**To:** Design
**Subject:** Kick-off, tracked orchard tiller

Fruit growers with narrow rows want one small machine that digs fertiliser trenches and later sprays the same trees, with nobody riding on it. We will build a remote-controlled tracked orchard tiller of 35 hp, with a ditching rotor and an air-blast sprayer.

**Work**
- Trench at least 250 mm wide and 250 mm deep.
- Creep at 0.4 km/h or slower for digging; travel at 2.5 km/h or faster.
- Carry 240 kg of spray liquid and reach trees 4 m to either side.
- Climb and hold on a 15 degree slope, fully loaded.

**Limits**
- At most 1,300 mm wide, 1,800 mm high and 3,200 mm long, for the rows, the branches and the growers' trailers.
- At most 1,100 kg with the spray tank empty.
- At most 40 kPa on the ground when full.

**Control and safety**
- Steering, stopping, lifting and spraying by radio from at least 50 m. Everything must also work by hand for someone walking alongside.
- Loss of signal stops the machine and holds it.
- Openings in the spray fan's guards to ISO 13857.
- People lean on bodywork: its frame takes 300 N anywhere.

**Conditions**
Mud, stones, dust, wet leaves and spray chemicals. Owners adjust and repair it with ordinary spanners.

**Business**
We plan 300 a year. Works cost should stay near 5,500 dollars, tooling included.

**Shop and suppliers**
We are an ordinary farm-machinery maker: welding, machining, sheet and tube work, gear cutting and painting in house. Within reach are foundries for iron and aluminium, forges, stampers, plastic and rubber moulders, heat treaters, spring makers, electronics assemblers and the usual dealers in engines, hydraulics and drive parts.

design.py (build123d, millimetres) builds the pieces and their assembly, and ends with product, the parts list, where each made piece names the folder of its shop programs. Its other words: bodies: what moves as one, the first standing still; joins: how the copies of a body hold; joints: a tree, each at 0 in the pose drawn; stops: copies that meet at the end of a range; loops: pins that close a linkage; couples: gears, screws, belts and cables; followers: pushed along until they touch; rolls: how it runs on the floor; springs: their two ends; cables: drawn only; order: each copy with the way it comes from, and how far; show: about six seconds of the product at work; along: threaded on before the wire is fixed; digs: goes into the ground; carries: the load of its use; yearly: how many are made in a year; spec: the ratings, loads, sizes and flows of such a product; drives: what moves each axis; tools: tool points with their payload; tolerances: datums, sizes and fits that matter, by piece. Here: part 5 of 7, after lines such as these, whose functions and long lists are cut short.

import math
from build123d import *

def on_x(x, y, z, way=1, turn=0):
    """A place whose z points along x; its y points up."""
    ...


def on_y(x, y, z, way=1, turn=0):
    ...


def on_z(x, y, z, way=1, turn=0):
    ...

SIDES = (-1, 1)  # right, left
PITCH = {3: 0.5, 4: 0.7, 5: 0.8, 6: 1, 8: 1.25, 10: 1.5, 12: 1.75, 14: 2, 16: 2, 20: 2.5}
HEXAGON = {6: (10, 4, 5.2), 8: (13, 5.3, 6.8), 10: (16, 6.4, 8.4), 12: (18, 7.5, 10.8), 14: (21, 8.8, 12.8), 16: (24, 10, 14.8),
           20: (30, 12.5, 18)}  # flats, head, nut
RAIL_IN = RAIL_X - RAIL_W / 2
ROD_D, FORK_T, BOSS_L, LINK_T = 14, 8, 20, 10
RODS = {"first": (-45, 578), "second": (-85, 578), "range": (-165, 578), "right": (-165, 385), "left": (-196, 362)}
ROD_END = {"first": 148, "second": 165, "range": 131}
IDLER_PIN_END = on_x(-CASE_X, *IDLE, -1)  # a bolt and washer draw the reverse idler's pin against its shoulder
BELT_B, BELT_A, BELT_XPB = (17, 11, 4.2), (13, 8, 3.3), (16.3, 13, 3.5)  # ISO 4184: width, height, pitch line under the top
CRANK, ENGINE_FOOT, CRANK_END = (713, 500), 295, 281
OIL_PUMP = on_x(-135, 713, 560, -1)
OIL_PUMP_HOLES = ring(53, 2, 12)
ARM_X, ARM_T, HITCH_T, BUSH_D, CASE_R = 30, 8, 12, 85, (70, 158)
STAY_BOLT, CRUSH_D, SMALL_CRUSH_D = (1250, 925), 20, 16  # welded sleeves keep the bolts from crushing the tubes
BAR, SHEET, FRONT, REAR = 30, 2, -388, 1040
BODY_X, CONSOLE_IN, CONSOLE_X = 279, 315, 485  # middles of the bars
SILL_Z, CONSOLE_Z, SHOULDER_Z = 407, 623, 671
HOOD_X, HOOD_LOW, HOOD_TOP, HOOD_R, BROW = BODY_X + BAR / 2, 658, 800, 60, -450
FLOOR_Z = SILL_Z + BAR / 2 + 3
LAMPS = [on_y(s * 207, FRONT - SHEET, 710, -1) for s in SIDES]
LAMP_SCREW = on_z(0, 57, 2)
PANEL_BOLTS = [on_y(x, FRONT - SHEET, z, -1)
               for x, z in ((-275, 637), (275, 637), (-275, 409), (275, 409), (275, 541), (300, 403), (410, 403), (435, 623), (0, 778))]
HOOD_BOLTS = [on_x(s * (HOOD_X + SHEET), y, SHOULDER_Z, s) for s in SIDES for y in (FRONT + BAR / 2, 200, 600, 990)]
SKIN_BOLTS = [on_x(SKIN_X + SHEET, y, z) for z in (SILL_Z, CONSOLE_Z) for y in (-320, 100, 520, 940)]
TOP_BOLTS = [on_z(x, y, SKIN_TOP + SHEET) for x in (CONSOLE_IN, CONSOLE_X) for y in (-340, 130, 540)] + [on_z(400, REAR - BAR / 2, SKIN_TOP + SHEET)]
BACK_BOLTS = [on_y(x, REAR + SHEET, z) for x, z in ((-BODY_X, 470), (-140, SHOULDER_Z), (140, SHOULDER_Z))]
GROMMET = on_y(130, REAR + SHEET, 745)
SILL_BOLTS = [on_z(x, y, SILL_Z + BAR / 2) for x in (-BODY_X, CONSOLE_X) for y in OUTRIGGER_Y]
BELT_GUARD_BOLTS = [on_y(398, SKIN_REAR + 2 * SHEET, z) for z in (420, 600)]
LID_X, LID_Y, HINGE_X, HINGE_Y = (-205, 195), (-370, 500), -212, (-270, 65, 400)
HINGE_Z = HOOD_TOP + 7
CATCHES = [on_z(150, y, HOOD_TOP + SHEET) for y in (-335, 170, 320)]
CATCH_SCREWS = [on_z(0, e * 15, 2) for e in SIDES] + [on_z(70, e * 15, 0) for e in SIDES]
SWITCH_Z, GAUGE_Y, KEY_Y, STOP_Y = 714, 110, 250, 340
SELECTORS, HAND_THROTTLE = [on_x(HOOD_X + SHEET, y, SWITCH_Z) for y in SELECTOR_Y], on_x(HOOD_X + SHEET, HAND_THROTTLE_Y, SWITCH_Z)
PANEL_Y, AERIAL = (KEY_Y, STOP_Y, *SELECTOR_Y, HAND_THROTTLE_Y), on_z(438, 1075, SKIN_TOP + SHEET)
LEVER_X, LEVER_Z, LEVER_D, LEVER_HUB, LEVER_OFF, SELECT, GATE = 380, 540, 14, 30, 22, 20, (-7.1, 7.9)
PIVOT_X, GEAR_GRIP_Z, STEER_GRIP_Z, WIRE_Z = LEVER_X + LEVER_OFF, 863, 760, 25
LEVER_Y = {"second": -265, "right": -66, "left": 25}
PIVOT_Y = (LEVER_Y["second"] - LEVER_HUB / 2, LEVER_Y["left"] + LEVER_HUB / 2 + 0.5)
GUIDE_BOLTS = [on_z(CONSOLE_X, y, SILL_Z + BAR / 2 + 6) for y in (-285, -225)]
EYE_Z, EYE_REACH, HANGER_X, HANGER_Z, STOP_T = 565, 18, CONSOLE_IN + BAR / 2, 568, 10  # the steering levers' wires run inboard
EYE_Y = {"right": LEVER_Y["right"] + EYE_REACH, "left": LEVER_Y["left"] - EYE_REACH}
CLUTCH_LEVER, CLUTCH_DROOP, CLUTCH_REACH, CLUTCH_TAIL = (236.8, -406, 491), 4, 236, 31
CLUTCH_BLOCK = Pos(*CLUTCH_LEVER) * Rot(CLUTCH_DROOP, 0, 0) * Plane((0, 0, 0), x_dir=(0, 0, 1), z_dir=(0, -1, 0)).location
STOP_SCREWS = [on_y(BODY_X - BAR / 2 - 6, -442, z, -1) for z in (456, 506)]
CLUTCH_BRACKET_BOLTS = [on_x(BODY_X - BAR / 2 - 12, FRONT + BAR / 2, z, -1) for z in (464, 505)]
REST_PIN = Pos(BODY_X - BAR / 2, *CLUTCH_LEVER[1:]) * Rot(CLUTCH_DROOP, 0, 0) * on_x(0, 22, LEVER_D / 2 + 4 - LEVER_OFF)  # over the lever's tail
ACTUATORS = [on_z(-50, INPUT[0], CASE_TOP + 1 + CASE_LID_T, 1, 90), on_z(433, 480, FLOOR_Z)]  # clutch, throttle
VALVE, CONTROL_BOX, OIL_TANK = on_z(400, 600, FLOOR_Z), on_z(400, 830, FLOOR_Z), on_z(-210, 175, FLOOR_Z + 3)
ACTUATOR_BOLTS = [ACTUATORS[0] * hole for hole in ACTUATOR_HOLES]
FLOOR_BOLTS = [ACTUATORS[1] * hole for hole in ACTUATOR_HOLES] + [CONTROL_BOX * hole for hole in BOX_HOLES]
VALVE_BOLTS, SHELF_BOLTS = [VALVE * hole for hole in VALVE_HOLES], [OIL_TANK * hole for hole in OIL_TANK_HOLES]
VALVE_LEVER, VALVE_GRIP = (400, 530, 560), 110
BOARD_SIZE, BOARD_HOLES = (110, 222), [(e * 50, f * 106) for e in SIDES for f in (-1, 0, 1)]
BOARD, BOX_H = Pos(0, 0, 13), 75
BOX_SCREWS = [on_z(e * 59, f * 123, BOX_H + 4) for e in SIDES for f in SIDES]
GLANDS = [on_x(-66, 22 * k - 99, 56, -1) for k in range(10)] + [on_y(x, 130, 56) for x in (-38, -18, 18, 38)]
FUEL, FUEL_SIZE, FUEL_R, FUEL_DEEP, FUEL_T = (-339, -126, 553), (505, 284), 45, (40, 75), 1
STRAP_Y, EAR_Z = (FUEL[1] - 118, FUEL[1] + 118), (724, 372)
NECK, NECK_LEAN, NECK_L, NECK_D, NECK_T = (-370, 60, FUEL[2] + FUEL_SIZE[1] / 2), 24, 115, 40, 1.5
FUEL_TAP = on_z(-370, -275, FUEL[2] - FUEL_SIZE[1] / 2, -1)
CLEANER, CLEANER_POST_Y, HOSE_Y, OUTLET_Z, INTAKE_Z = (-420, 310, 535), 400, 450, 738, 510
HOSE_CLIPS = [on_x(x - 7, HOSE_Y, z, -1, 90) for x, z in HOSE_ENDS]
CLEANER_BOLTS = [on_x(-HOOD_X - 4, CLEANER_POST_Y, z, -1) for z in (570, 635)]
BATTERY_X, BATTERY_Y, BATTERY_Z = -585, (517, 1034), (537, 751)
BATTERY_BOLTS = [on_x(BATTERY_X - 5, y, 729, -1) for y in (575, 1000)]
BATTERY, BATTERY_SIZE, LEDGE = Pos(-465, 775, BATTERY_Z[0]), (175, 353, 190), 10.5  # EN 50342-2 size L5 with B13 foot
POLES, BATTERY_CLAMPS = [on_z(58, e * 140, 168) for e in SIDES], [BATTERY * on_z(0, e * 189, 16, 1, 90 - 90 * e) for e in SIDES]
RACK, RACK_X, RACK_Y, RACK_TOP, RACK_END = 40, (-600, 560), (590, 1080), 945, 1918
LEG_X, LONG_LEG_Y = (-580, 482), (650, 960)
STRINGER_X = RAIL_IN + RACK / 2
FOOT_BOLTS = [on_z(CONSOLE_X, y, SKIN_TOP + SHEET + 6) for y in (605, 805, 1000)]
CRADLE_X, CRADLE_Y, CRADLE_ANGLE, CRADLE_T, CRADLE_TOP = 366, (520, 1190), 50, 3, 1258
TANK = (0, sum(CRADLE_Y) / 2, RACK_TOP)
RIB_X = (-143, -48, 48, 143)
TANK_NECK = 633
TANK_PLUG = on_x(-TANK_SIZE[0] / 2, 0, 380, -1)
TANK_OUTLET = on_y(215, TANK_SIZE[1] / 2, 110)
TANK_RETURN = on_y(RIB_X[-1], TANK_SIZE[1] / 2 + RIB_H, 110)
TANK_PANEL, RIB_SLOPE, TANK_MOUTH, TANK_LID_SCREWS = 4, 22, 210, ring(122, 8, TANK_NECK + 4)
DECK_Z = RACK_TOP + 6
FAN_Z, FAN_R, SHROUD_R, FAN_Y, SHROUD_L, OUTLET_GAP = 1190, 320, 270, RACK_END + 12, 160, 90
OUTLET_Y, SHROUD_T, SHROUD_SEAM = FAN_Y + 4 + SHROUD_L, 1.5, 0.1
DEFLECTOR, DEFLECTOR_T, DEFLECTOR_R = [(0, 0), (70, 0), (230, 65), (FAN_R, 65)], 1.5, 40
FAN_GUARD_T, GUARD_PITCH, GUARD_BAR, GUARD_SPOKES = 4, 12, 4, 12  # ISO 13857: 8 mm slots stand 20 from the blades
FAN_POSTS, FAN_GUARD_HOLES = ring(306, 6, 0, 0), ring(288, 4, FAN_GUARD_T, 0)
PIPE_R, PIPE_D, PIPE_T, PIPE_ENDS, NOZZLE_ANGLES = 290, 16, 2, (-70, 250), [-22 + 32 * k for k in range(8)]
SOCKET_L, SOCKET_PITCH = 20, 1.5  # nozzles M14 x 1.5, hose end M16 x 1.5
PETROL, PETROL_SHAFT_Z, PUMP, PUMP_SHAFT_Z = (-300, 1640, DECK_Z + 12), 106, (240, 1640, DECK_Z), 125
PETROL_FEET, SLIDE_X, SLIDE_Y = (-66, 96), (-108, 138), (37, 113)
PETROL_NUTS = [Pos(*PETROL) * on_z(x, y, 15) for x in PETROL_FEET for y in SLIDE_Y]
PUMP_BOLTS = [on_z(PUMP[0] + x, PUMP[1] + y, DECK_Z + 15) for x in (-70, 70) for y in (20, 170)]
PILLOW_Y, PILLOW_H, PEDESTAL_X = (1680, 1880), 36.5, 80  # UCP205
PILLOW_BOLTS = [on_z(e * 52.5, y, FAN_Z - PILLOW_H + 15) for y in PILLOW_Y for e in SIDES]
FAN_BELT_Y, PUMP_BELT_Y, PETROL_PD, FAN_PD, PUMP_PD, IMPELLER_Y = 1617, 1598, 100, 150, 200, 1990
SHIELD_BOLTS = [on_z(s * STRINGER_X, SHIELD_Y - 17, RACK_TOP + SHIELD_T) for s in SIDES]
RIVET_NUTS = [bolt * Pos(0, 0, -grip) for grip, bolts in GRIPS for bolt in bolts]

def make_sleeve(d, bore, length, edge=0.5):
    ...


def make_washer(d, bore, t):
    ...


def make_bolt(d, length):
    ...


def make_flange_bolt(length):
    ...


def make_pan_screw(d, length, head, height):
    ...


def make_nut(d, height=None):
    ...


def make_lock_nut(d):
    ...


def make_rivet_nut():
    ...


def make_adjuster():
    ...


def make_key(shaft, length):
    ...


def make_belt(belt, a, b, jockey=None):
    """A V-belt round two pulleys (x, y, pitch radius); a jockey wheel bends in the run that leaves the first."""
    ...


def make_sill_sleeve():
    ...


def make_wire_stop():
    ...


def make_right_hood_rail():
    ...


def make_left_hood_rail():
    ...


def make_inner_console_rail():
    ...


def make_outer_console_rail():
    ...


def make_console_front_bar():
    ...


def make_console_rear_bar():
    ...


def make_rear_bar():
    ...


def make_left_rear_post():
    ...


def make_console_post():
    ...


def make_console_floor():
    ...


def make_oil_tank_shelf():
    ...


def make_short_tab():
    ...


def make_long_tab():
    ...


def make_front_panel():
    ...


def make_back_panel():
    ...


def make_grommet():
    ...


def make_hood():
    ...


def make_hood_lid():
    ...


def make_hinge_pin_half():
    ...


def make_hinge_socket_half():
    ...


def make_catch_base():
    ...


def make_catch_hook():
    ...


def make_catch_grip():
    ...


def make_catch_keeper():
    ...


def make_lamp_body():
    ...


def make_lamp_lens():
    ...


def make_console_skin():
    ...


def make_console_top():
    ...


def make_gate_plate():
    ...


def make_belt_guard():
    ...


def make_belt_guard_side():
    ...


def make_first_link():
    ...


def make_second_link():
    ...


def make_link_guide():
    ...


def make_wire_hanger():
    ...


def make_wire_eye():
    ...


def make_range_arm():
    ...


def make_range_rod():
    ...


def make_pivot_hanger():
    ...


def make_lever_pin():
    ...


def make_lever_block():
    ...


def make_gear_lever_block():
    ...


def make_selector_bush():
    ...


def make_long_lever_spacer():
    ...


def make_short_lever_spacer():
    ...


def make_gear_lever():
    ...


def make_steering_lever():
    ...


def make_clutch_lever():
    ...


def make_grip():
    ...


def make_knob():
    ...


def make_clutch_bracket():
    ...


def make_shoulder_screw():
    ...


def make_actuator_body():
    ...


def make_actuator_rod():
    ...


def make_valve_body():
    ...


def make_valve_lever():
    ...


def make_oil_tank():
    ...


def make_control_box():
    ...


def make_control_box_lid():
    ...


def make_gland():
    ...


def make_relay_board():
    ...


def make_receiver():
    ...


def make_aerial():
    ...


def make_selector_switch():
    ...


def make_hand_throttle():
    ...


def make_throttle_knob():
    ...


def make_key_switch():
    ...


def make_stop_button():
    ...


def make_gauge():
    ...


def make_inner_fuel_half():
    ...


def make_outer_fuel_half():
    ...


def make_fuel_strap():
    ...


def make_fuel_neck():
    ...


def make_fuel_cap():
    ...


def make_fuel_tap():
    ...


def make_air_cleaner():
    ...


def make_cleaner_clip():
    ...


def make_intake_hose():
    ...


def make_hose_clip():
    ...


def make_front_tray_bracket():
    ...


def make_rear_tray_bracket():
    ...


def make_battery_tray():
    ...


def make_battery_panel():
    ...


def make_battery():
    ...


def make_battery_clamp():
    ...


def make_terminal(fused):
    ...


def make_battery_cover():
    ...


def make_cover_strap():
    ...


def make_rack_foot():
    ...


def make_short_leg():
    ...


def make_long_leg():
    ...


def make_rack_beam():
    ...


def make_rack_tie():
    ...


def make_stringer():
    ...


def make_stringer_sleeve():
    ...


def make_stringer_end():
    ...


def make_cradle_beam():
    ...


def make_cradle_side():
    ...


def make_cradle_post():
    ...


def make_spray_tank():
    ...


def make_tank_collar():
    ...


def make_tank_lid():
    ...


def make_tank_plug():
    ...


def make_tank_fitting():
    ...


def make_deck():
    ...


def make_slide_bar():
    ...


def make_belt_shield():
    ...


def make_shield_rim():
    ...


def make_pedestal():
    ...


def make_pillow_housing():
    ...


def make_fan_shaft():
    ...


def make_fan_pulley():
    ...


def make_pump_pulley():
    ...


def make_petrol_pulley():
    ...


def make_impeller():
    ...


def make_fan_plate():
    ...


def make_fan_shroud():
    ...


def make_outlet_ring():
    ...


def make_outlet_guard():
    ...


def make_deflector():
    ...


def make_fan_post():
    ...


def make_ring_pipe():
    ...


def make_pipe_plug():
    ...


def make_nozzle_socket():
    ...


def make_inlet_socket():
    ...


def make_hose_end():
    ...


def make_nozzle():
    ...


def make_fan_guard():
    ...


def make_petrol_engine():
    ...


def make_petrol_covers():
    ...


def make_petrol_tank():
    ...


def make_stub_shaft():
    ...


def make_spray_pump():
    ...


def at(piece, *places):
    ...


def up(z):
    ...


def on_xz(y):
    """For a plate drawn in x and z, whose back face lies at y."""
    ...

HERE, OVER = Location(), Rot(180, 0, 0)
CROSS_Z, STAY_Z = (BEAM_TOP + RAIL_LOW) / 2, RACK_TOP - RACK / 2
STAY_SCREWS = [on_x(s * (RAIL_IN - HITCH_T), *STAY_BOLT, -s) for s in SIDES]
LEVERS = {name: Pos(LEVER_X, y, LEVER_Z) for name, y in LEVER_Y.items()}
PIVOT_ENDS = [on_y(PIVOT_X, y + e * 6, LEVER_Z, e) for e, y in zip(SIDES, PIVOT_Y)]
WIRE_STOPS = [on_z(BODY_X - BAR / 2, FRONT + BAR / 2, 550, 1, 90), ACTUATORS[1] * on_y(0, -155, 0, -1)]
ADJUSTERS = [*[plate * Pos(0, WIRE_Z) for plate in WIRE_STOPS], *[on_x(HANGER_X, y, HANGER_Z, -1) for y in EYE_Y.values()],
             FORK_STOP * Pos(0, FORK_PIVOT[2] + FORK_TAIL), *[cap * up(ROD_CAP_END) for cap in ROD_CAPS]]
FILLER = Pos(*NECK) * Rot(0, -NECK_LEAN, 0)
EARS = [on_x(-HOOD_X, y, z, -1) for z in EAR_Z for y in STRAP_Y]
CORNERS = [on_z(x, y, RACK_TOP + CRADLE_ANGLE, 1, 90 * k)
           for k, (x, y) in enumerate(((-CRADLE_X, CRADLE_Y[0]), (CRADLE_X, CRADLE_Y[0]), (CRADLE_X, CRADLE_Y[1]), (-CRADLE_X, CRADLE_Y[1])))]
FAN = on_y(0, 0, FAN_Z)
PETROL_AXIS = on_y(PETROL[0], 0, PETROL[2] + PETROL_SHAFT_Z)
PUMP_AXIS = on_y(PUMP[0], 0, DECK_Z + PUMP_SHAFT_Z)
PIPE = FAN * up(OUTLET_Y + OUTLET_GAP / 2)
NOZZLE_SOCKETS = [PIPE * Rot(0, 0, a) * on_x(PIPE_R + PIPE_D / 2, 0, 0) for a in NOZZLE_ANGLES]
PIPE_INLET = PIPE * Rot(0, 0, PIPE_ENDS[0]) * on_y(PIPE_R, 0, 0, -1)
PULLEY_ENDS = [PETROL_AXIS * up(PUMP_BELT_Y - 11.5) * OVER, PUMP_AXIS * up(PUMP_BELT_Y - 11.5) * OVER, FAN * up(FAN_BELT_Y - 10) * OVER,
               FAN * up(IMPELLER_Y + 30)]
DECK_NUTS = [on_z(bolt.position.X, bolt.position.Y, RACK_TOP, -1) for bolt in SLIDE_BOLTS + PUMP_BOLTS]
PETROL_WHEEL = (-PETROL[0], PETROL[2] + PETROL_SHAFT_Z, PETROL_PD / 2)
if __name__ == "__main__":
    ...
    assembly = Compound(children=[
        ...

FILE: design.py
        HERE * make_left_rear_post(),  # Left rear post-1
        *at(make_console_post(), *[Pos(CONSOLE_X, y, SILL_Z + BAR / 2) for y in (FRONT + BAR / 2, REAR - BAR / 2)]),  # Console post
        HERE * make_right_hood_rail(),  # Right hood rail-1
        HERE * make_left_hood_rail(),  # Left hood rail-1
        HERE * make_inner_console_rail(),  # Inner console rail-1
        HERE * make_outer_console_rail(),  # Outer console rail-1
        HERE * make_console_front_bar(),  # Console front bar-1
        *at(make_console_rear_bar(), up(SILL_Z - CONSOLE_Z), HERE),  # Console rear bar
        HERE * make_rear_bar(),  # Rear bar-1
        HERE * make_console_floor(),  # Console floor-1
        HERE * make_oil_tank_shelf(),  # Oil tank shelf-1
        *at(make_long_tab(), *[on_x(-HOOD_X, y, SHOULDER_Z + BAR / 2, -1) for y in STRAP_Y]),  # Long tab
        *at(make_short_tab(), *[on_x(-HOOD_X, y, SILL_Z - BAR / 2, -1, 180) for y in STRAP_Y], on_y(0, FRONT, HOOD_TOP - SHEET, -1, 180)),  # Short tab
        *at(make_pivot_hanger(), *[on_y(PIVOT_X, y, LEVER_Z, -1) for y in (PIVOT_Y[0], PIVOT_Y[1] + 6, LEVER_Y["right"] - LEVER_HUB / 2 - 0.3)]),  # Pivot hanger
        *at(make_wire_stop(), *WIRE_STOPS),  # Wire stop
        on_x(HANGER_X, 0, 0) * make_wire_hanger(),  # Wire hanger-1
        *at(make_adjuster(), *ADJUSTERS),  # Adjuster
        *at(make_rivet_nut(), *RIVET_NUTS),  # Rivet nut
        *at(make_sill_sleeve(), *[bolt * OVER for bolt in SILL_BOLTS]),  # Sill sleeve
        on_xz(BATTERY_Y[0]) * make_front_tray_bracket(),  # Front tray bracket-1
        on_xz(BATTERY_Y[1] + 6) * make_rear_tray_bracket(),  # Rear tray bracket-1
        HERE * make_battery_tray(),  # Battery tray-1
        HERE * make_battery_panel(),  # Battery panel-1
        *at(make_bolt(8, 40), *SILL_BOLTS),  # Sill bolt
        HERE * make_front_panel(),  # Front panel-1
        *at(make_flange_bolt(16), *PANEL_BOLTS),  # Panel bolt
        *at(make_lamp_body(), *LAMPS),  # Lamp body
        *at(make_lamp_lens(), *LAMPS),  # Lamp lens
        *at(make_pan_screw(4.2, 9.5, 8, 3.4), *[lamp * LAMP_SCREW for lamp in LAMPS]),  # Lamp screw
        HERE * make_back_panel(),  # Back panel-1
        *at(make_flange_bolt(16), *BACK_BOLTS),  # Panel bolt
        GROMMET * make_grommet(),  # Grommet-1
        HERE * make_hood(),  # Hood-1
        *at(make_flange_bolt(16), *HOOD_BOLTS),  # Panel bolt
        HERE * make_hood_lid(),  # Hood lid-1
        *at(make_hinge_pin_half(), *[on_y(HINGE_X, y, HINGE_Z) for y in HINGE_Y]),  # Hinge pin half
        *at(make_hinge_socket_half(), *[on_y(HINGE_X, y, HINGE_Z) for y in HINGE_Y]),  # Hinge socket half
        *at(make_catch_base(), *CATCHES),  # Catch base
        *at(make_catch_hook(), *CATCHES),  # Catch hook
        *at(make_catch_grip(), *CATCHES),  # Catch grip
        *at(make_catch_keeper(), *CATCHES),  # Catch keeper
        *at(make_pan_screw(4.2, 9.5, 8, 3.4), *[catch * screw for screw in CATCH_SCREWS for catch in CATCHES]),  # Catch screw
        HERE * make_console_skin(),  # Console skin-1
        *at(make_flange_bolt(16), *SKIN_BOLTS),  # Panel bolt
        HERE * make_console_top(),  # Console top-1
        HERE * make_gate_plate(),  # Gate plate-1
        *at(make_flange_bolt(16), *TOP_BOLTS),  # Panel bolt
        HERE * make_belt_guard(),  # Belt guard-1
        HERE * make_belt_guard_side(),  # Belt guard side-1
        *at(make_flange_bolt(12), *BELT_GUARD_BOLTS),  # Ear bolt
        *at(make_lock_nut(6), *[bolt * OVER * up(2 * SHEET) for bolt in BELT_GUARD_BOLTS]),  # Hold down nut

        HERE * make_first_link(),  # First link-1
        HERE * make_second_link(),  # Second link-1
        on_x(ROD_END["range"], 0, 0) * make_range_arm(),  # Range arm-1
        HERE * make_link_guide(),  # Link guide-1
        *at(make_flange_bolt(20), *GUIDE_BOLTS),  # Foot bolt
        *at(make_bolt(8, 25), *[on_x(end + LINK_T, *RODS[name]) for name, end in ROD_END.items()]),  # Link bolt
        on_x(ROD_END["range"] + LINK_T - 4, RODS["range"][0], SWITCH_Z) * make_range_rod(),  # Range rod-1
        on_x(ROD_END["range"] + LINK_T + 181, RODS["range"][0], SWITCH_Z) * make_knob(),  # Range knob-1
        PIVOT_ENDS[0] * OVER * make_lever_pin(),  # Lever pin-1
        *at(make_washer(24, 8.4, 2), *PIVOT_ENDS, IDLER_PIN_END),  # Pin washer
        *at(make_bolt(8, 12), *[end * up(2) for end in (*PIVOT_ENDS, IDLER_PIN_END)]),  # Pin bolt
        on_y(PIVOT_X, PIVOT_Y[0] + 0.1, LEVER_Z) * make_selector_bush(),  # Selector bush-1
        on_y(PIVOT_X, PIVOT_Y[0] + LEVER_HUB + SELECT + 0.1, LEVER_Z) * make_long_lever_spacer(),  # Long lever spacer-1
        on_y(PIVOT_X, LEVER_Y["right"] + LEVER_HUB / 2 + 0.3, LEVER_Z) * make_short_lever_spacer(),  # Short lever spacer-1
        LEVERS["second"] * Pos(LEVER_OFF, 0) * make_gear_lever_block(),  # Gear lever block-1
        *at(make_lever_block(), LEVERS["right"] * Pos(LEVER_OFF, 0), LEVERS["left"] * Pos(LEVER_OFF, 0), CLUTCH_BLOCK),  # Lever block
        LEVERS["second"] * make_gear_lever(),  # Gear lever-1
        *at(make_steering_lever(), LEVERS["right"], LEVERS["left"]),  # Steering lever
        *at(make_wire_eye(), *[on_z(LEVER_X, LEVER_Y[name], EYE_Z, 1, -90 * s) for name, s in zip(EYE_Y, SIDES)]),  # Wire eye
        *at(make_grip(), *[Pos(LEVER_X, y, z - 3) for y, z in zip(LEVER_Y.values(), (GEAR_GRIP_Z, STEER_GRIP_Z, STEER_GRIP_Z))], Pos(*VALVE_LEVER) * up(VALVE_GRIP)),  # Grip
        HERE * make_clutch_bracket(),  # Clutch bracket-1
        REST_PIN * OVER * make_sleeve(8, 0, 40),  # Rest pin-1
        *at(make_bolt(6, 25), *CLUTCH_BRACKET_BOLTS),  # Bracket bolt
        *at(make_flange_bolt(30), *STOP_SCREWS),  # Stop screw
        *at(make_nut(6, 3), *[screw * on_z(0, 0, -18, 1, 30) for screw in STOP_SCREWS]),  # Stop nut
        on_x(BODY_X - BAR / 2, *CLUTCH_LEVER[1:]) * make_nut(12, 6),  # Shoulder nut-1
        on_x(BODY_X - BAR / 2 - 12, *CLUTCH_LEVER[1:], -1) * make_shoulder_screw(),  # Shoulder screw-1
        CLUTCH_BLOCK * Pos(-LEVER_OFF, 0) * make_clutch_lever(),  # Clutch lever-1
        CLUTCH_BLOCK * Pos(-LEVER_OFF, 0, CLUTCH_REACH - 3) * make_knob(),  # Clutch knob-1
        *at(make_actuator_body(), *ACTUATORS),  # Actuator body
        *at(make_actuator_rod(), *ACTUATORS),  # Actuator rod
        *at(make_flange_bolt(16), *FLOOR_BOLTS),  # Panel bolt
        *at(make_flange_bolt(12), *ACTUATOR_BOLTS),  # Ear bolt
        *at(make_flange_bolt(12), *SHELF_BOLTS),  # Ear bolt
        *at(make_flange_bolt(20), *VALVE_BOLTS),  # Foot bolt
        *at(make_lock_nut(6), *[on_z(bolt.position.X, bolt.position.Y, FLOOR_Z - 3, -1) for bolt in FLOOR_BOLTS + VALVE_BOLTS]),  # Hold down nut
        VALVE * make_valve_body(),  # Valve body-1
        Pos(*VALVE_LEVER) * make_valve_lever(),  # Valve lever-1
        OIL_TANK * make_oil_tank(),  # Oil tank-1
        CONTROL_BOX * make_control_box(),  # Control box-1
        CONTROL_BOX * make_control_box_lid(),  # Control box lid-1
        *at(make_pan_screw(4, 12, 8, 3.1), *[CONTROL_BOX * screw for screw in BOX_SCREWS]),  # Box screw
        *at(make_gland(), *[CONTROL_BOX * gland for gland in GLANDS]),  # Gland
        CONTROL_BOX * BOARD * make_relay_board(),  # Relay board-1
        *at(make_pan_screw(3, 8, 5.6, 2.4), *[CONTROL_BOX * BOARD * Pos(*hole, 1.6) for hole in BOARD_HOLES]),  # Board screw
        CONTROL_BOX * make_receiver(),  # Receiver-1
        on_x(HOOD_X + SHEET, KEY_Y, SWITCH_Z) * make_key_switch(),  # Key switch-1
        on_x(HOOD_X + SHEET, STOP_Y, SWITCH_Z) * make_stop_button(),  # Stop button-1
        *at(make_selector_switch(), *SELECTORS),  # Selector switch
        HAND_THROTTLE * make_hand_throttle(),  # Hand throttle-1
        HAND_THROTTLE * make_throttle_knob(),  # Throttle knob-1
        AERIAL * make_aerial(),  # Aerial-1
        *at(make_washer(29, 22, 6), *[on_x(HOOD_X, y, SWITCH_Z, -1) for y in PANEL_Y], AERIAL * OVER * up(SHEET)),  # Switch nut
        on_x(HOOD_X + SHEET, GAUGE_Y, SWITCH_Z) * make_gauge(),  # Ammeter-1
        on_x(HOOD_X, GAUGE_Y, SWITCH_Z, -1) * make_washer(50, 44, 6),  # Ammeter nut-1

        on_x(*FUEL) * make_inner_fuel_half(),  # Inner fuel half-1
        on_x(*FUEL, -1) * make_outer_fuel_half(),  # Outer fuel half-1
        *at(make_fuel_strap(), *[on_x(FUEL[0] + FUEL_DEEP[0], y, 0) for y in STRAP_Y]),  # Fuel strap
        FILLER * make_fuel_neck(),  # Fuel neck-1
        FILLER * up(NECK_L) * make_fuel_cap(),  # Fuel cap-1
        FUEL_TAP * make_fuel_tap(),  # Fuel tap-1
        *at(make_washer(18, 6.4, SHEET), *EARS[2:]),  # Ear washer
        *at(make_flange_bolt(12), *[ear * up(SHEET + 3) for ear in EARS]),  # Ear bolt
        Pos(*CLEANER) * make_air_cleaner(),  # Air cleaner-1
        *at(make_cleaner_clip(), *[on_z(*CLEANER, 1, 230 + 120 * k) for k in (0, 2)]),  # Cleaner clip
        *at(make_flange_bolt(16), *CLEANER_BOLTS),  # Panel bolt
        Pos(0, HOSE_Y) * make_intake_hose(),  # Intake hose-1

        *at(make_hose_clip(), *HOSE_CLIPS),  # Hose clip
        BATTERY * make_battery(),  # Battery-1
        *at(make_battery_clamp(), *BATTERY_CLAMPS),  # Hold down
        *at(make_flange_bolt(30), *BATTERY_CLAMPS),  # Hold down bolt
        *at(make_lock_nut(6), *[clamp * OVER * up(20) for clamp in BATTERY_CLAMPS]),  # Hold down nut
        BATTERY * POLES[0] * make_terminal(False),  # Minus terminal-1
        BATTERY * POLES[1] * make_terminal(True),  # Fused terminal-1

        HERE * make_battery_cover(),  # Battery cover-1
        HERE * make_cover_strap(),  # Cover strap-1
        *at(make_bolt(8, 20), *BATTERY_BOLTS),  # Cover bolt
        *at(make_lock_nut(8), *[bolt * OVER * up(9) for bolt in BATTERY_BOLTS]),  # Deck nut
        HERE * make_rack_foot(),  # Rack foot-1
        *at(make_flange_bolt(20), *FOOT_BOLTS),  # Foot bolt
        *at(make_short_leg(), *[on_z(LEG_X[0], y, RACK_TOP - RACK, -1) for y in RACK_Y]),  # Short leg
        *at(make_long_leg(), *[on_z(LEG_X[1], y, RACK_TOP - RACK, -1) for y in LONG_LEG_Y]),  # Long leg
        *at(make_rack_beam(), *[on_x(RACK_X[0], y, STAY_Z) for y in RACK_Y]),  # Rack beam
        *at(make_rack_tie(), *[on_y(x, RACK_Y[0] + RACK / 2, STAY_Z) for x in (LEG_X[0], -RIB_X[-1], RIB_X[-1], LEG_X[1])]),  # Rack tie
        *at(make_stringer(), *[Pos(s * STRINGER_X, 0) for s in SIDES]),  # Stringer
        *at(make_stringer_sleeve(), *[on_x(s * RAIL_IN, *STAY_BOLT, s) for s in SIDES]),  # Stringer sleeve
        *at(make_stringer_end(), *[on_y(s * STRINGER_X, RACK_END, STAY_Z) for s in SIDES]),  # Stringer end
        *at(make_bolt(12, 70), *[bolt * up(2.5) for bolt in STAY_SCREWS]),  # Stay bolt
        *at(make_lock_nut(12), *[bolt * OVER * up(HITCH_T + RACK) for bolt in STAY_SCREWS]),  # Clamp nut
        *at(make_cradle_beam(), *[on_x(0, y, RACK_TOP, -e) for e, y in zip(SIDES, CRADLE_Y)]),  # Cradle beam
        *at(make_cradle_side(), *[on_y(s * CRADLE_X, TANK[1], RACK_TOP, s) for s in SIDES]),  # Cradle side
        *at(make_cradle_post(), *CORNERS),  # Cradle post
        Pos(*TANK) * make_spray_tank(),  # Spray tank-1
        Pos(*TANK) * up(TANK_NECK) * make_tank_collar(),  # Tank collar-1
        *at(make_pan_screw(4.2, 13, 8, 3.4), *[Pos(*TANK) * screw for screw in TANK_LID_SCREWS]),  # Collar screw
        Pos(*TANK) * up(TANK_NECK) * make_tank_lid(),  # Tank lid-1
        Pos(*TANK) * TANK_PLUG * make_tank_plug(),  # Tank plug-1
        *at(make_tank_fitting(), Pos(*TANK) * TANK_OUTLET, Pos(*TANK) * TANK_RETURN),  # Tank fitting
        HERE * make_deck(),  # Deck-1
        HERE * make_pedestal(),  # Pedestal-1
        *at(make_pillow_housing(), *[FAN * up(y) for y in PILLOW_Y]),  # Pillow housing
        *at(make_sleeve(33.7, 25, 34), *[FAN * up(y - 17) for y in PILLOW_Y]),  # Pillow inner ring
        *at(make_bolt(10, 35), *PILLOW_BOLTS),  # Pillow bolt
        *at(make_lock_nut(10), *[bolt * up(-19) * OVER for bolt in PILLOW_BOLTS]),  # Pillow nut
        FAN * make_fan_shaft(),  # Fan shaft-1
        FAN * up(FAN_BELT_Y) * make_fan_pulley(),  # Fan pulley-1
        FAN * up(IMPELLER_Y) * make_impeller(),  # Impeller-1
        FAN * up(FAN_Y) * make_fan_plate(),  # Fan plate-1
        FAN * up(FAN_Y + 4) * make_fan_shroud(),  # Fan shroud-1
        FAN * up(OUTLET_Y + SHEET) * make_outlet_ring(),  # Outlet ring-1
        FAN * up(OUTLET_Y + SHEET) * make_outlet_guard(),  # Outlet guard-1
        *at(make_bolt(12, 16), *[on_y(s * STRINGER_X, FAN_Y + 4, STAY_Z) for s in SIDES]),  # Fan bolt
        FAN * up(FAN_Y) * OVER * make_fan_guard(),  # Fan guard-1
        *at(make_flange_bolt(16), *[FAN * up(FAN_Y) * OVER * hole for hole in FAN_GUARD_HOLES]),  # Panel bolt
        *at(make_lock_nut(6), *[FAN * up(FAN_Y + 4 - FAN_GUARD_T) * hole for hole in FAN_GUARD_HOLES]),  # Hold down nut
        *at(make_fan_post(), *[FAN * up(OUTLET_Y + SHEET) * post for post in FAN_POSTS]),  # Fan post
        FAN * up(OUTLET_Y + SHEET + OUTLET_GAP + DEFLECTOR_T - DEFLECTOR[-1][1]) * make_deflector(),  # Deflector-1
        *at(make_flange_bolt(12), *[FAN * up(OUTLET_Y) * post * end for end in (OVER, up(SHEET + OUTLET_GAP + DEFLECTOR_T)) for post in FAN_POSTS]),  # Ear bolt
        PIPE * make_ring_pipe(),  # Ring pipe-1
        PIPE * Rot(0, 0, PIPE_ENDS[1]) * on_y(PIPE_R, 0, 0) * make_pipe_plug(),  # Pipe plug-1
        *at(make_nozzle_socket(), *NOZZLE_SOCKETS),  # Nozzle socket
        *at(make_nozzle(), *[socket * up(SOCKET_L) for socket in NOZZLE_SOCKETS]),  # Nozzle
        PIPE_INLET * make_inlet_socket(),  # Inlet socket-1
        PIPE_INLET * up(SOCKET_L) * make_hose_end(),  # Hose end-1
        Pos(*PETROL) * make_petrol_engine(),  # Petrol engine-1
        Pos(*PETROL) * make_petrol_covers(),  # Petrol covers-1
        Pos(*PETROL) * make_petrol_tank(),  # Petrol tank-1
        PETROL_AXIS * up(PETROL[1]) * make_stub_shaft(),  # Petrol shaft-1
        Pos(*PUMP) * make_spray_pump(),  # Spray pump-1
        PUMP_AXIS * up(PUMP[1]) * make_stub_shaft(),  # Pump shaft-1
        *at(make_slide_bar(), *[Pos(*PETROL) * Pos(0, y) for y in SLIDE_Y]),  # Slide bar
        *at(make_bolt(8, 40), *[nut * OVER * up(nut.position.Z - DECK_Z) for nut in PETROL_NUTS]),  # Sill bolt
        *at(make_lock_nut(8), *PETROL_NUTS),  # Deck nut
        *at(make_bolt(8, 20), *[seat * up(1.6) for seat in DECK_NUTS[:4]]),  # Cover bolt
        *at(make_bolt(8, 35), *PUMP_BOLTS),  # Deck bolt
        *at(make_washer(16, 8.4, 1.6), *DECK_NUTS),  # Deck washer
        *at(make_lock_nut(8), *[nut * up(1.6) for nut in DECK_NUTS[4:]]),  # Deck nut
        HERE * make_belt_shield(),  # Belt shield-1
        HERE * make_shield_rim(),  # Shield rim-1
        *at(make_flange_bolt(16), *SHIELD_BOLTS),  # Shield bolt
        *at(make_key(20, 22), PETROL_AXIS * up(PETROL[1] - 39), PUMP_AXIS * up(PUMP[1] - 39), FAN * up(FAN_BELT_Y + 5), FAN * up(IMPELLER_Y)),  # Pulley key
        PETROL_AXIS * up(PUMP_BELT_Y) * make_petrol_pulley(),  # Petrol pulley-1
        PUMP_AXIS * up(PUMP_BELT_Y) * make_pump_pulley(),  # Pump pulley-1
        *at(make_washer(24, 8.4, 2), *PULLEY_ENDS),  # Pulley washer
        *at(make_bolt(8, 16), *[end * up(2) for end in PULLEY_ENDS]),  # Pulley bolt
        on_y(0, FAN_BELT_Y, 0) * make_belt(BELT_A, PETROL_WHEEL, (0, FAN_Z, FAN_PD / 2)),  # Fan belt-1
        on_y(0, PUMP_BELT_Y, 0) * make_belt(BELT_A, PETROL_WHEEL, (-PUMP[0], DECK_Z + PUMP_SHAFT_Z, PUMP_PD / 2)),  # Pump belt-1
    ])


# ---------------------------------------------------------------- product

def named(text):
    """Copies from a list such as "Hood, Rail:2, Roller:1-4"."""
    copies = []
    for item in text.split(", "):
        name, _, numbers = item.partition(":")
        first, _, last = (numbers or "1").partition("-")
        copies += [name] if name[0] == "@" else [f"{name}-{k}" for k in range(int(first), int(last or first) + 1)]
    return copies


def made(material, finish, names, **more):
    return {name: {"folder": name.lower().replace(" ", "_"), "material": material, "finish": finish, **more} for name in names.split(", ")}


def stock(kind, names, **more):
    return {name: {"bought": kind, **more} for name in names.split(", ")}


def unit(kind, name, material, finish, grams, **more):
    return stock(kind, name, material=material, finish=finish, grams=grams, **more)


def thread(male, d, place, z0, z1, pitch=None):
    return {"male": male, "d": d, "pitch": pitch or PITCH[d], "from": list((place * up(z0)).position), "to": list((place * up(z1)).position)}


def bearings(kind, names, grams):
    return {f"{name} bearing {side}": {"bought": kind, "material": "bearing steel 100Cr6", "finish": "bright steel", "grams": grams * share}
            for name in names.split(", ") for side, share in (("inner", 0.35), ("outer", 0.65))}


def flange_bolts(length, names):
    return unit(f"hex flange bolt M6 x {length}, class 8.8, zinc plated, DIN 6921", names, "steel, class 8.8", ZINC, 5 + length / 5,
                threads=[thread(True, 6, HERE, -2, -length)])


def locked_bolts(d, length, names, finish=None):
    return unit(f"hexagon bolt M{d} x {length}, class 10.9, with locking patch DIN 267-28", names, "steel, class 10.9", finish or ZINC,
                round(0.0055 * d * d * (length + 1.8 * d)),
                threads=[thread(True, d, HERE, 0, -length)])


def joined(kind, first, second):
    """Joins copies in pairs, or each of the first to a single second."""
    a, b = named(first), named(second)
    return [[one, other, kind] for one, other in zip(a, b * len(a))]


def hinge(name, point, on="frame", axis=(1, 0, 0), **more):
    return {"name": name, "type": "hinge", "on": on, "moves": name, "at": list(point), "axis": list(axis), **more}


def slide(name, point, low, high, on="frame", axis=(1, 0, 0), **more):
    return {**hinge(name, point, on, axis), "type": "slide", "range": [low, high], **more}


def stop(joint, value, between):
    return {"joint": joint, "at": value, "between": named(between)}


def couple(follows, drive, between=None, **more):
    return {"follows": follows, "drive": drive, **({"between": named(between)} if between else {}), **more}


def geared(follows, drive, between, pair):
    return couple(follows, drive, between, ratio=-pair[0][1] / pair[1][1])


def put(copies, way=None, travel=60, **more):
    return {"put": named(copies), **({"from": list(way), "travel": travel} if way else {}), **more}


def each(copies, way, travel=60):
    return [{"put": [copy], "from": list(way), "travel": travel} for copy in named(copies)]


def group(name, *built):
    return {"group": name, "steps": list(built)}


def rings(name, k):
    return f"{name} bearing inner:{k}, {name} bearing outer:{k}"


RIGHT, LEFT, AHEAD, BEHIND, BELOW, ABOVE = (-1, 0, 0), (1, 0, 0), (0, -1, 0), (0, 1, 0), (0, 0, -1), (0, 0, 1)
HANDS = ((1, "right", RIGHT, LEFT), (2, "left", LEFT, RIGHT))  # number, name, outward, inward
STEEL = "mild steel S235"
BRIGHT = "steel C45"
GEAR_STEEL = "case-hardening steel 16MnCr5"
SHAFT_STEEL = "alloy steel 42CrMo4"
IRON = "cast iron"
STRONG, WEAR, STAINLESS = "structural steel S355", "wear steel 450 HB", "stainless steel 304"
BLACK, GREEN, BLUE, RED, ZINC = "black paint", "#1c9a3a paint", "#1560cc paint", "#c01828 paint", "zinc steel"
DIESEL = ("water-cooled single-cylinder diesel engine, 26 kW (35 hp) at 2200 rpm, with condenser radiator and its thermostatic 12 V 80 W fan, "
          "12 V starter, 30 A alternator, fuel lift pump, stop solenoid and shielded silencer")
PETROL_UNIT = "single-cylinder four-stroke petrol engine 212 cc, 4.5 kW at 3600 rpm, keyed shaft 20 mm"
TOOL_CLUTCH = "electromagnetic clutch pulley 12 V 4 A, 160 N m, 2 x SPB 140"
SPRAY_PUMP = "geared diaphragm spray pump 30 L/min, 25 bar, with strainer, regulator, gauge and 12 V valve"
RAM_UNIT = "welded double-acting hydraulic cylinder, bore 50, rod 30, stroke 200, 25 mm eyes, 180 bar, with double pilot check valve and 5 L/min flow regulator"
ACTUATOR = "linear actuator 12 V 5 A, 2000 N, 12 mm/s, stroke 20, with foot and adjustable end switches"
STEER_ACTUATOR = "in-line linear actuator 12 V 5 A, 8 mm/s, stroke 20, self-locking, with front flange, end switch when drawn in and force cut-off at 2500 N"
BRAKE_UNIT = "spring-applied brake size 14, 60 N m, released by 12 V 50 W, IP65, with hand release, bore 22 with keyway"
CLUTCH_SWITCH_UNIT = "plunger switch M12, 1 NC and 1 NO, 12 V 20 A, travel 8, with lock nut"
JOCKEY_UNIT = "flat idler pulley 100 x 58 on sealed ball bearings, bore 16"
THROTTLE_UNIT = "push-pull hand throttle with friction lock, barrel M22 x 1.5"
VALVE_UNIT = "4/3 spool valve G3/8, 12 V solenoids, hand lever, relief 140 bar"
CATCH = "over-centre pull latch with red grip and keeper"
LAMP = "headlamp 100 mm, 12 V 35 W"
CLEANER_UNIT = "oil-bath air cleaner with pre-cleaner and bracket"
BOX = "sealed ABS box 260 x 132 x 79, IP65"
STEER_SWING, GEAR_SWING, NEUTRAL, CLUTCH_SWING, FORK_SWING, LID_SWING = 20, 20.5, 10.8, 16, 2, 157
TOOL_SHAFT = ("Tool shaft, Tool bearing inner:1-2, Chain pinion, Chain circlip:1-2, Short tool spacer, End spacer, Tool pulley, "
              "End washer:2, End bolt:4, End washer:9, End bolt:11")

PIECES = {
    **made(STEEL, BLACK, "Front cross member, Rear cross member, Cross cap, Track beam, Rail, Right outrigger, Left outrigger, Engine bearer, Idler guide, Spring anchor, Spring guard, Top roller post, "
           "Clamp plate, Case lid, Fork wire stop, Torque arm, Trunnion, Chain wall, Beam end, Ram lug, Thread bush, Sill sleeve, Drive jockey post, Tool jockey post, Slide bar, Rotor disc, Hood stay, Anchor sleeve, Rail sleeve, Stringer sleeve, Front bar, Right sill, Left sill, Right front post, "
           "Left front post, Side post, Battery post, Right rear post, Left rear post, Console post, Right hood rail, Left hood rail, Inner console rail, Outer console rail, Console front bar, "
           "Console rear bar, Rear bar, Console floor, Oil tank shelf, Long tab, Short tab, Pivot hanger, Wire stop, Front tray bracket, Rear tray bracket, Battery tray, Battery panel, Battery cover, Cover strap, Rack foot, Short leg, "
           "Long leg, Rack beam, Rack tie, Stringer, Stringer end, Cradle beam, Cradle side, Cradle post, Deck, Pedestal"),
    **made(STRONG, BLACK, "Yoke, U bolt, Hitch plate, Lift arm, Trunnion flange, Ram beam, Rotor hub, Wire hanger"),
    **made(STRONG, ZINC, "Clutch fork, Fork bracket, First link, Second link, Gear lever, Steering lever, Clutch lever"),
    **made(STEEL, "#b4b8b8 paint", "Belt shield, Shield rim"),
    **made(STEEL, "dark grey paint", "Underguard, Guard foot"),
    **made(STEEL, GREEN, "Front panel, Back panel, Hood, Hood lid, Console skin, Console top, Gate plate, Belt guard, Belt guard side, Rotor hood, Rotor cheek, Skirt"),
    **made(STEEL, RED, "Fan plate, Fan shroud, Outlet ring, Outlet guard, Fan guard"),
    **made("steel DC01", RED, "Deflector"),
    **made("steel DC01", BLUE, "Inner fuel half, Outer fuel half"),
    **made(STEEL, BLUE, "Fuel strap, Fuel neck"),
    **made(STEEL, ZINC, "Tension stem, Spring seat, Clutch cover, Fork hub, Arm post, Jockey spacer, Link guide, Wire eye, "
           "Long lever spacer, Short lever spacer, Gear lever block, Lever block, Clutch bracket"),
    **made(STEEL, ZINC, "Range arm", threads=[thread(False, 10, Pos(RODS["range"][0], SWITCH_Z), 0, 8)]),
    **made(STEEL, ZINC, "Range rod", threads=[thread(True, 10, HERE, -8, 4), thread(True, 10, HERE, 185, 203)]),
    **made(STEEL, "blackened steel", "Fork boss, Steering boss, Centre sleeve, Axle spacer, Gear spacer"),
    **made(WEAR, "blackened steel", "First fork, Second fork, Range fork, Right fork, Left fork"),
    **made(BRIGHT, BLACK, "Roller, Idler, Top roller"),
    **made(BRIGHT, ZINC, "Roller axle, Idler axle, Top roller stub, Slide block, Seal sleeve, Rotor sleeve, Short tool spacer, End spacer, Ram pin, Lever pin, Fan shaft"),
    **made(SHAFT_STEEL, "blackened steel",
           "First rail, Second rail, Range rail, Steering rod, Half shaft, Steering shaft, Range shaft, Input shaft, Countershaft, Idler pin, Tool shaft, Rotor shaft"),
    **made(GEAR_STEEL, "steel", "Bull gear, Centre gear, Steering pinion, Range pinion, High slider, Low slider, Reverse wheel, First wheel, Second wheel, Third wheel, Reverse idler, "
           "First slider, Second slider, Third slider"),
    **made(IRON, BLACK, "Gear case, Bearing cap, Input cap, Brake flange, Steering cover, Clutch pulley, Pressure plate, Engine pulley, Tool pulley, Rotor housing, Fan pulley, Pump pulley, Petrol pulley"),
    **made(IRON, BLACK, "Axle tube"),
    **made(WEAR, BLACK, "Sprocket, Blade, Share"),
    **made("phosphor bronze", "bronze", "Idler washer, Pivot bush, Selector bush, Rod cap, Rod bush"),
    **made("spring steel", "blackened steel", "Recoil spring, Steering spring, Clutch spring, Chain slipper"),
    **made(STAINLESS, "stainless steel", "Ring pipe, Pipe plug, Nozzle socket, Inlet socket, Fan post"),
    **made("rubber NBR", "black rubber", "Lid gasket"),
    **made("HDPE", "#2ee85a plastic", "Spray tank"),
    **made("FR4", "green", "Relay board"),
    **unit("rubber track 180 x 72 x 43 with iron cores", "Track", "rubber", "black rubber", 24000, flexible=True),
    **unit(DIESEL, "Engine block", IRON, "dark grey paint", 145000, threads=[thread(False, 8, OIL_PUMP * hole, -12, -30) for hole in OIL_PUMP_HOLES]),
    **unit(DIESEL, "Crankshaft", IRON, "dark grey paint", 45000, threads=[thread(False, 12, up(CRANK_END - 0.5), 0, -30)]),
    **unit(TOOL_CLUTCH, "Tool clutch", "steel", ZINC, 3000),
    **unit(TOOL_CLUTCH, "Clutch coil", "steel", ZINC, 1100),
    **unit("hydraulic gear pump 6 cm3, 160 bar", "Oil pump", "aluminium", "aluminium", 2200),
    **unit("hydraulic oil tank 6 L with filter and breather", "Oil tank", "steel", BLACK, 3800),
    **unit(RAM_UNIT, "Ram barrel", "steel", BLACK, 4900),
    **unit(RAM_UNIT, "Ram rod", "steel, hard chromed", "chrome", 2620),
    **unit(VALVE_UNIT, "Valve body", IRON, BLACK, 4200),
    **unit(VALVE_UNIT, "Valve lever", "steel", ZINC, 150, threads=[thread(True, 10, HERE, VALVE_GRIP, VALVE_GRIP + 19)]),
    **unit(ACTUATOR, "Actuator body", "aluminium", "aluminium", 800),
    **unit(ACTUATOR, "Actuator rod", "stainless steel", "chrome", 150),
    **unit(STEER_ACTUATOR, "Steering actuator", "steel", BLACK, 1000),
    **unit(STEER_ACTUATOR, "Steering plunger", "stainless steel", "chrome", 170),
    **unit(BRAKE_UNIT, "Brake body", "steel", BLACK, 5300),
    **unit(BRAKE_UNIT, "Brake rotor", "steel with friction lining", "#6a5a48 plastic", 500),
    **unit(CLUTCH_SWITCH_UNIT, "Clutch switch", "zinc", ZINC, 50, threads=[thread(True, 12, HERE, 0, -42)]),
    **unit(CLUTCH_SWITCH_UNIT, "Switch plunger", "steel", ZINC, 7),
    **unit(JOCKEY_UNIT, "Jockey wheel", "steel", ZINC, 1100),
    **unit(JOCKEY_UNIT, "Jockey hub", "steel", ZINC, 350),
    **unit(THROTTLE_UNIT, "Hand throttle", "zinc", "chrome", 100, threads=[thread(True, 22, HERE, 0, -13, 1.5)]),
    **unit(THROTTLE_UNIT, "Throttle knob", "PA6", "black plastic", 40),
    **unit(PETROL_UNIT, "Petrol engine", "cast aluminium", "aluminium", 11900),
    **unit(PETROL_UNIT, "Petrol covers", "pressed steel", BLACK, 2100),
    **unit(PETROL_UNIT, "Petrol tank", "steel", "#e0244c paint", 900),
    **unit(PETROL_UNIT, "Petrol shaft", "forged steel", "steel", 250, threads=[thread(False, 8, HERE, -53, -33)]),
    **unit(SPRAY_PUMP, "Spray pump", "cast aluminium", RED, 9000),
    **unit(SPRAY_PUMP, "Pump shaft", "steel", "steel", 250, threads=[thread(False, 8, HERE, -53, -33)]),
    **unit("axial fan impeller 530 mm, 9 blades, bore 20 with keyway", "Impeller", "PA6-GF30", "#c01828 plastic", 2300),
    **unit("pedestal bearing unit P205, bore 25", "Pillow housing", IRON, "green paint", 715),
    **unit("pedestal bearing unit P205, bore 25", "Pillow inner ring", "bearing steel 100Cr6", "bright steel", 86),
    **unit("hollow-cone spray nozzle M14 x 1.5 with ceramic disc and sealing ring, anti-drip", "Nozzle", "brass", "brass", 55,
           threads=[thread(True, 14, HERE, 0, -8, 1.5)]),
    **unit("crimped swivel hose end M16 x 1.5 with sealing ring, 40 bar", "Hose end", "brass", "brass", 90, threads=[thread(True, 16, HERE, 0, -9, 1.5)]),
    **unit("clutch friction disc 184 mm, bore splined 1 x 23", "Clutch disc", "steel with friction lining", "#6a5a48 plastic", 900),
    **unit("roller chain 12A-2, duplex, 94 pitches", "Chain", "steel", "steel", 5300),
    **unit("sprocket 12A-2, 15 teeth, bore splined 1.5 x 30", "Chain pinion", "hardened steel", "steel", 1200),
    **unit("sprocket 12A-2, 44 teeth, bore splined 1.5 x 30", "Rotor chain wheel", "hardened steel", "steel", 10600),
    **unit("V-belt B, 17 x 11, inside length 1829", "Drive belt", "rubber", "black rubber", 346, flexible=True),
    **unit("cogged wedge belt XPB 1800, 16.3 x 13", "Tool belt", "rubber", "black rubber", 331, flexible=True),
    **unit("cogged V-belt AX 40, 13 x 8, inside length 1016", "Fan belt", "rubber", "black rubber", 115, flexible=True),
    **unit("cogged V-belt AX 60, 13 x 8, inside length 1524", "Pump belt", "rubber", "black rubber", 165, flexible=True),
    **unit("lead-acid starter battery 12 V 100 Ah, 830 A, size L5", "Battery", "PP", "black plastic", 24000),
    **unit("hold-down clamp with keys for a B13 foot", "Hold down", "PA6-GF30", "black plastic", 35),
    **unit("terminal clamp for the minus post", "Minus terminal", "brass", "brass", 70),
    **unit("terminal clamp for the plus post, with starter stud, 30 A cube fuse and insulating boot", "Fused terminal", "brass", "red plastic", 150),
    **unit("Bowden adjuster bush M8 with lock nut", "Adjuster", "steel", ZINC, 14, threads=[thread(True, 8, HERE, 0, -10)]),
    **unit("countersunk rivet nut M6, knurled, for walls of 1.5 to 4", "Rivet nut", "steel", ZINC, 3.4, threads=[thread(False, 6, HERE, -5, -11.5)]),
    **unit("filler plug with breather M16 x 1.5", "Breather", "steel", ZINC, 50, threads=[thread(True, 16, HERE, 0, -12, 1.5)]),
    **unit(LAMP, "Lamp body", "steel", "chrome", 220),
    **unit(LAMP, "Lamp lens", "glass", "clear", 90),
    **unit(CLEANER_UNIT, "Air cleaner", "steel", BLACK, 2600),
    **unit(CLEANER_UNIT, "Cleaner clip", "spring steel", ZINC, 10),
    **unit("ribbed intake hose, bore 48", "Intake hose", "rubber", "#3f9488 plastic", 450, flexible=True),
    **unit("worm-drive hose clip DIN 3017, 40 to 60 x 9", "Hose clip", "steel", ZINC, 22),
    **unit("vented fuel cap for a 40 mm neck", "Fuel cap", "rubber NBR", "black plastic", 50),
    **unit("fuel tap with banjo outlet", "Fuel tap", "brass", "brass", 90),
    **unit("screw lid for a 210 mm tank opening, vented", "Tank lid", "PP", "#f0602c plastic", 450, threads=[thread(False, 220, HERE, 8, 22, 5)]),
    **unit("threaded collar for a 210 mm tank opening", "Tank collar", "PP", "#f0602c plastic", 200, threads=[thread(True, 220, HERE, 4, 22, 5)]),
    **unit("tank plug 25 mm with pull ring", "Tank plug", "TPE", "white plastic", 40),
    **unit("spin-weld hose fitting 25 mm", "Tank fitting", "HDPE", "black plastic", 20),
    **unit(CATCH, "Catch base, Catch hook", "steel", ZINC, 55),
    **unit(CATCH, "Catch keeper", "steel", ZINC, 24),
    **unit(CATCH, "Catch grip", "PVC", "#d8283c plastic", 25),
    **unit("weld-on hinge 12 mm with fins", "Hinge pin half, Hinge socket half", STEEL, GREEN, 30),
    **unit("tapered lever grip M10", "Grip", "bakelite", "#d8283c plastic", 70, threads=[thread(False, 10, HERE, 0, 19)]),
    **unit("oval knob M10", "Clutch knob", "bakelite", "#d8283c plastic", 22, threads=[thread(False, 10, HERE, 0, 19)]),
    **unit("oval knob M10, black", "Range knob", "bakelite", "black plastic", 22, threads=[thread(False, 10, HERE, 0, 19)]),
    **unit(BOX, "Control box", "ABS", "grey plastic", 350,
           threads=[*[thread(False, 4, screw, -4, -16) for screw in BOX_SCREWS], *[thread(False, 3, BOARD * Pos(*hole), 0, -8) for hole in BOARD_HOLES]]),
    **unit("lid with gasket for a sealed ABS box 260 x 132", "Control box lid", "ABS", "grey plastic", 140),
    **unit("open rubber grommet for a 60 mm hole", "Grommet", "rubber", "black rubber", 13),
    **unit("snap-in cable gland 12 mm", "Gland", "PA6", "black plastic", 4),
    **unit("14-channel radio receiver 433 MHz, 12 V, 100 m, outputs off on loss of signal", "Receiver", "ABS", "black plastic", 60),
    **unit("key switch 22 mm, off-run-start, 12 V 30 A", "Key switch", "zinc", "chrome", 90, threads=[thread(True, 22, HERE, 0, -13, 1.5)]),
    **unit("mushroom stop button 22 mm, 2 NC, 12 V 30 A", "Stop button", "PA6", "red plastic", 60, threads=[thread(True, 22, HERE, 0, -13, 1.5)]),
    **unit("selector switch 22 mm, two positions, 1 NC and 1 NO, 12 V 3 A", "Selector switch", "PA6", "black plastic", 30, threads=[thread(True, 22, HERE, 0, -13, 1.5)]),
    **unit("low-profile aerial 433 MHz, stud M22 x 1.5, with coaxial lead", "Aerial", "ABS", "black plastic", 40, threads=[thread(True, 22, HERE, 0, -13, 1.5)]),
    **unit("fixing ring M22 x 1.5", "Switch nut", "PA6", "grey plastic", 4, threads=[thread(False, 22, HERE, 0, 6, 1.5)]),
    **unit("ammeter 30 A with oil and water lamps, barrel M44 x 1.5", "Ammeter", "ABS", "black plastic", 80, threads=[thread(True, 44, HERE, 0, -35, 1.5)]),
    **unit("fixing ring M44 x 1.5", "Ammeter nut", "PA6", "black plastic", 4, threads=[thread(False, 44, HERE, 0, 6, 1.5)]),
    **unit("ball plunger M10 x 23, socket, steel, heavy spring, 66 to 104 N", "Detent body", "mild steel", "blackened steel", 11,
           threads=[thread(True, 10, HERE, -23, 0)]),
    **unit("ball plunger M10 x 23, socket, steel, heavy spring, 66 to 104 N", "Detent ball", "hardened steel", "hardened steel", 1),
    **unit("screw plug DIN 910 M16 x 1.5", "Oil plug", "steel", ZINC, 38, threads=[thread(True, 16, HERE, 0, -12, 1.5)]),
    **unit("all-metal lock nut ISO 7719 M10", "Fork pivot nut", "steel", ZINC, 11, threads=[thread(False, 10, HERE, 0, HEXAGON[10][2])]),
    **unit("shoulder screw ISO 7379 16 x 30, M12", "Shoulder screw", "steel", ZINC, 90, threads=[thread(True, 12, HERE, 0, -18)]),
    **bearings("ball bearing 6206, 30 x 62 x 16", "Steering", 200),
    **bearings("ball bearing 6204-2RS C4, 20 x 47 x 14", "Wheel, Pulley", 106),  # wide clearance, for outer rings that turn and sit tight
    **bearings("BEARING 6205", "Shaft", 128),
    **bearings("ball bearing 6206-2RS, 30 x 62 x 16", "Tool", 200),
    **bearings("ball bearing 6208, 40 x 80 x 18", "Axle, Rotor", 370),
    **bearings("ball bearing 6008-2RS, 40 x 68 x 15", "Release", 190),
    **unit("rotary shaft seal 20 x 47 x 7, type A, nbr", "Wheel seal", "rubber", "black rubber", 18),
    **unit("rotary shaft seal 25 x 40 x 7, type A, nbr", "Input seal", "rubber", "black rubber", 12),
    **unit("rotary shaft seal 40 x 62 x 7, type A, nbr", "Tool seal", "rubber", "black rubber", 24),
    **unit("rotary shaft seal 50 x 68 x 8, type A, nbr", "Rotor seal", "rubber", "black rubber", 26),
    **unit("O-ring 17.5 x 2, NBR 70", "Rod seal", "rubber NBR", "black rubber", 0.25),
    **unit("bore circlip DIN 472 47 x 1.75", "Wheel circlip", "spring steel", "blackened steel", 7, flexible=True),
    **unit("bore circlip DIN 472 62 x 2", "Tool circlip", "spring steel", "blackened steel", 11, flexible=True),
    **unit("rotary shaft seal 50 x 80 x 8, type A, nbr", "Axle seal", "rubber", "black rubber", 45),
    **unit("bore circlip DIN 472 80 x 2.5", "Axle circlip", "spring steel", "blackened steel", 22, flexible=True),
    **unit("shaft circlip DIN 471 30 x 1.5", "Pinion circlip", "spring steel", "blackened steel", 3, flexible=True),
    **unit("shaft circlip DIN 471 40 x 1.75", "Release circlip", "spring steel", "blackened steel", 6, flexible=True),
    **unit("shaft circlip DIN 471 48 x 1.75", "Chain circlip", "spring steel", "blackened steel", 8, flexible=True),
    **unit("parallel key DIN 6885 A 5 x 5 x 22", "Pulley key", BRIGHT, "steel", 4),
    **unit("parallel key DIN 6885 A 6 x 6 x 25", "Brake key", BRIGHT, "steel", 7),
    **unit("parallel key DIN 6885 A 10 x 8 x 80", "Crank key", BRIGHT, "steel", 49),
    **unit("large washer ISO 7093 M8", "Pin washer, Pulley washer", "steel", ZINC, 6),
    **unit("large washer ISO 7093 M10", "Clutch washer", "steel", ZINC, 12),
    **unit("large washer ISO 7093 M12", "Roller washer", "steel", BLACK, 22),
    **unit("large washer ISO 7093 M16", "Sprocket washer", "steel", ZINC, 41),
    **unit("extra large washer ISO 7094 M12", "End washer", "steel", ZINC, 43),
    **unit("spacer washer 6.4 x 18 x 2", "Ear washer", "steel", ZINC, 3),
    **unit("support washer 30 x 48 x 3, hardened", "Spring washer", "hardened steel", "steel", 26),
    **unit("hexagon bolt ISO 4014 M6 x 75, class 8.8", "Clutch bolt", "steel, class 8.8", ZINC, 19, threads=[thread(True, 6, HERE, -57, -75)]),
    **unit("socket cap screw M8 x 100, class 8.8, fully threaded", "Jacking screw", "steel, class 8.8", "blackened steel", 38, threads=[thread(True, 8, HERE, -4, -100)]),
    **unit("set screw with dog point ISO 4028 M8 x 12", "Dog screw", "hardened steel", "blackened steel", 3.5, threads=[thread(True, 8, HERE, 0, -8)]),
    **flange_bolts(12, "Ear bolt"),
    **flange_bolts(16, "Panel bolt, Shield bolt"),
    **flange_bolts(20, "Foot bolt"),
    **flange_bolts(30, "Stop screw, Hold down bolt"),
    **locked_bolts(8, 16, "Pulley bolt"), **locked_bolts(8, 25, "Link bolt"), **locked_bolts(10, 20, "Clutch end bolt"), **locked_bolts(12, 20, "Blade bolt"),
    **locked_bolts(12, 25, "End bolt"), **locked_bolts(12, 25, "Roller bolt", BLACK), **locked_bolts(12, 35, "Idler bolt", BLACK),
    **locked_bolts(14, 40, "Engine bolt"),
    **locked_bolts(16, 30, "Sprocket bolt"),
    # The other bolts in tapped holes, and the set screws, go in with liquid thread lock; caps, covers, tubes and the chain case are closed with liquid gasket.
    **stock("ISO7089 M8", "Deck washer"), **stock("ISO7089 M12", "Hitch washer"), **stock("ISO7089 M14", "Engine washer"),
    **stock("ISO7089 M6", "Clutch bolt washer"), **stock("ISO7089 M10", "Guard washer"), **stock("ISO7089 M16", "Jockey washer"),
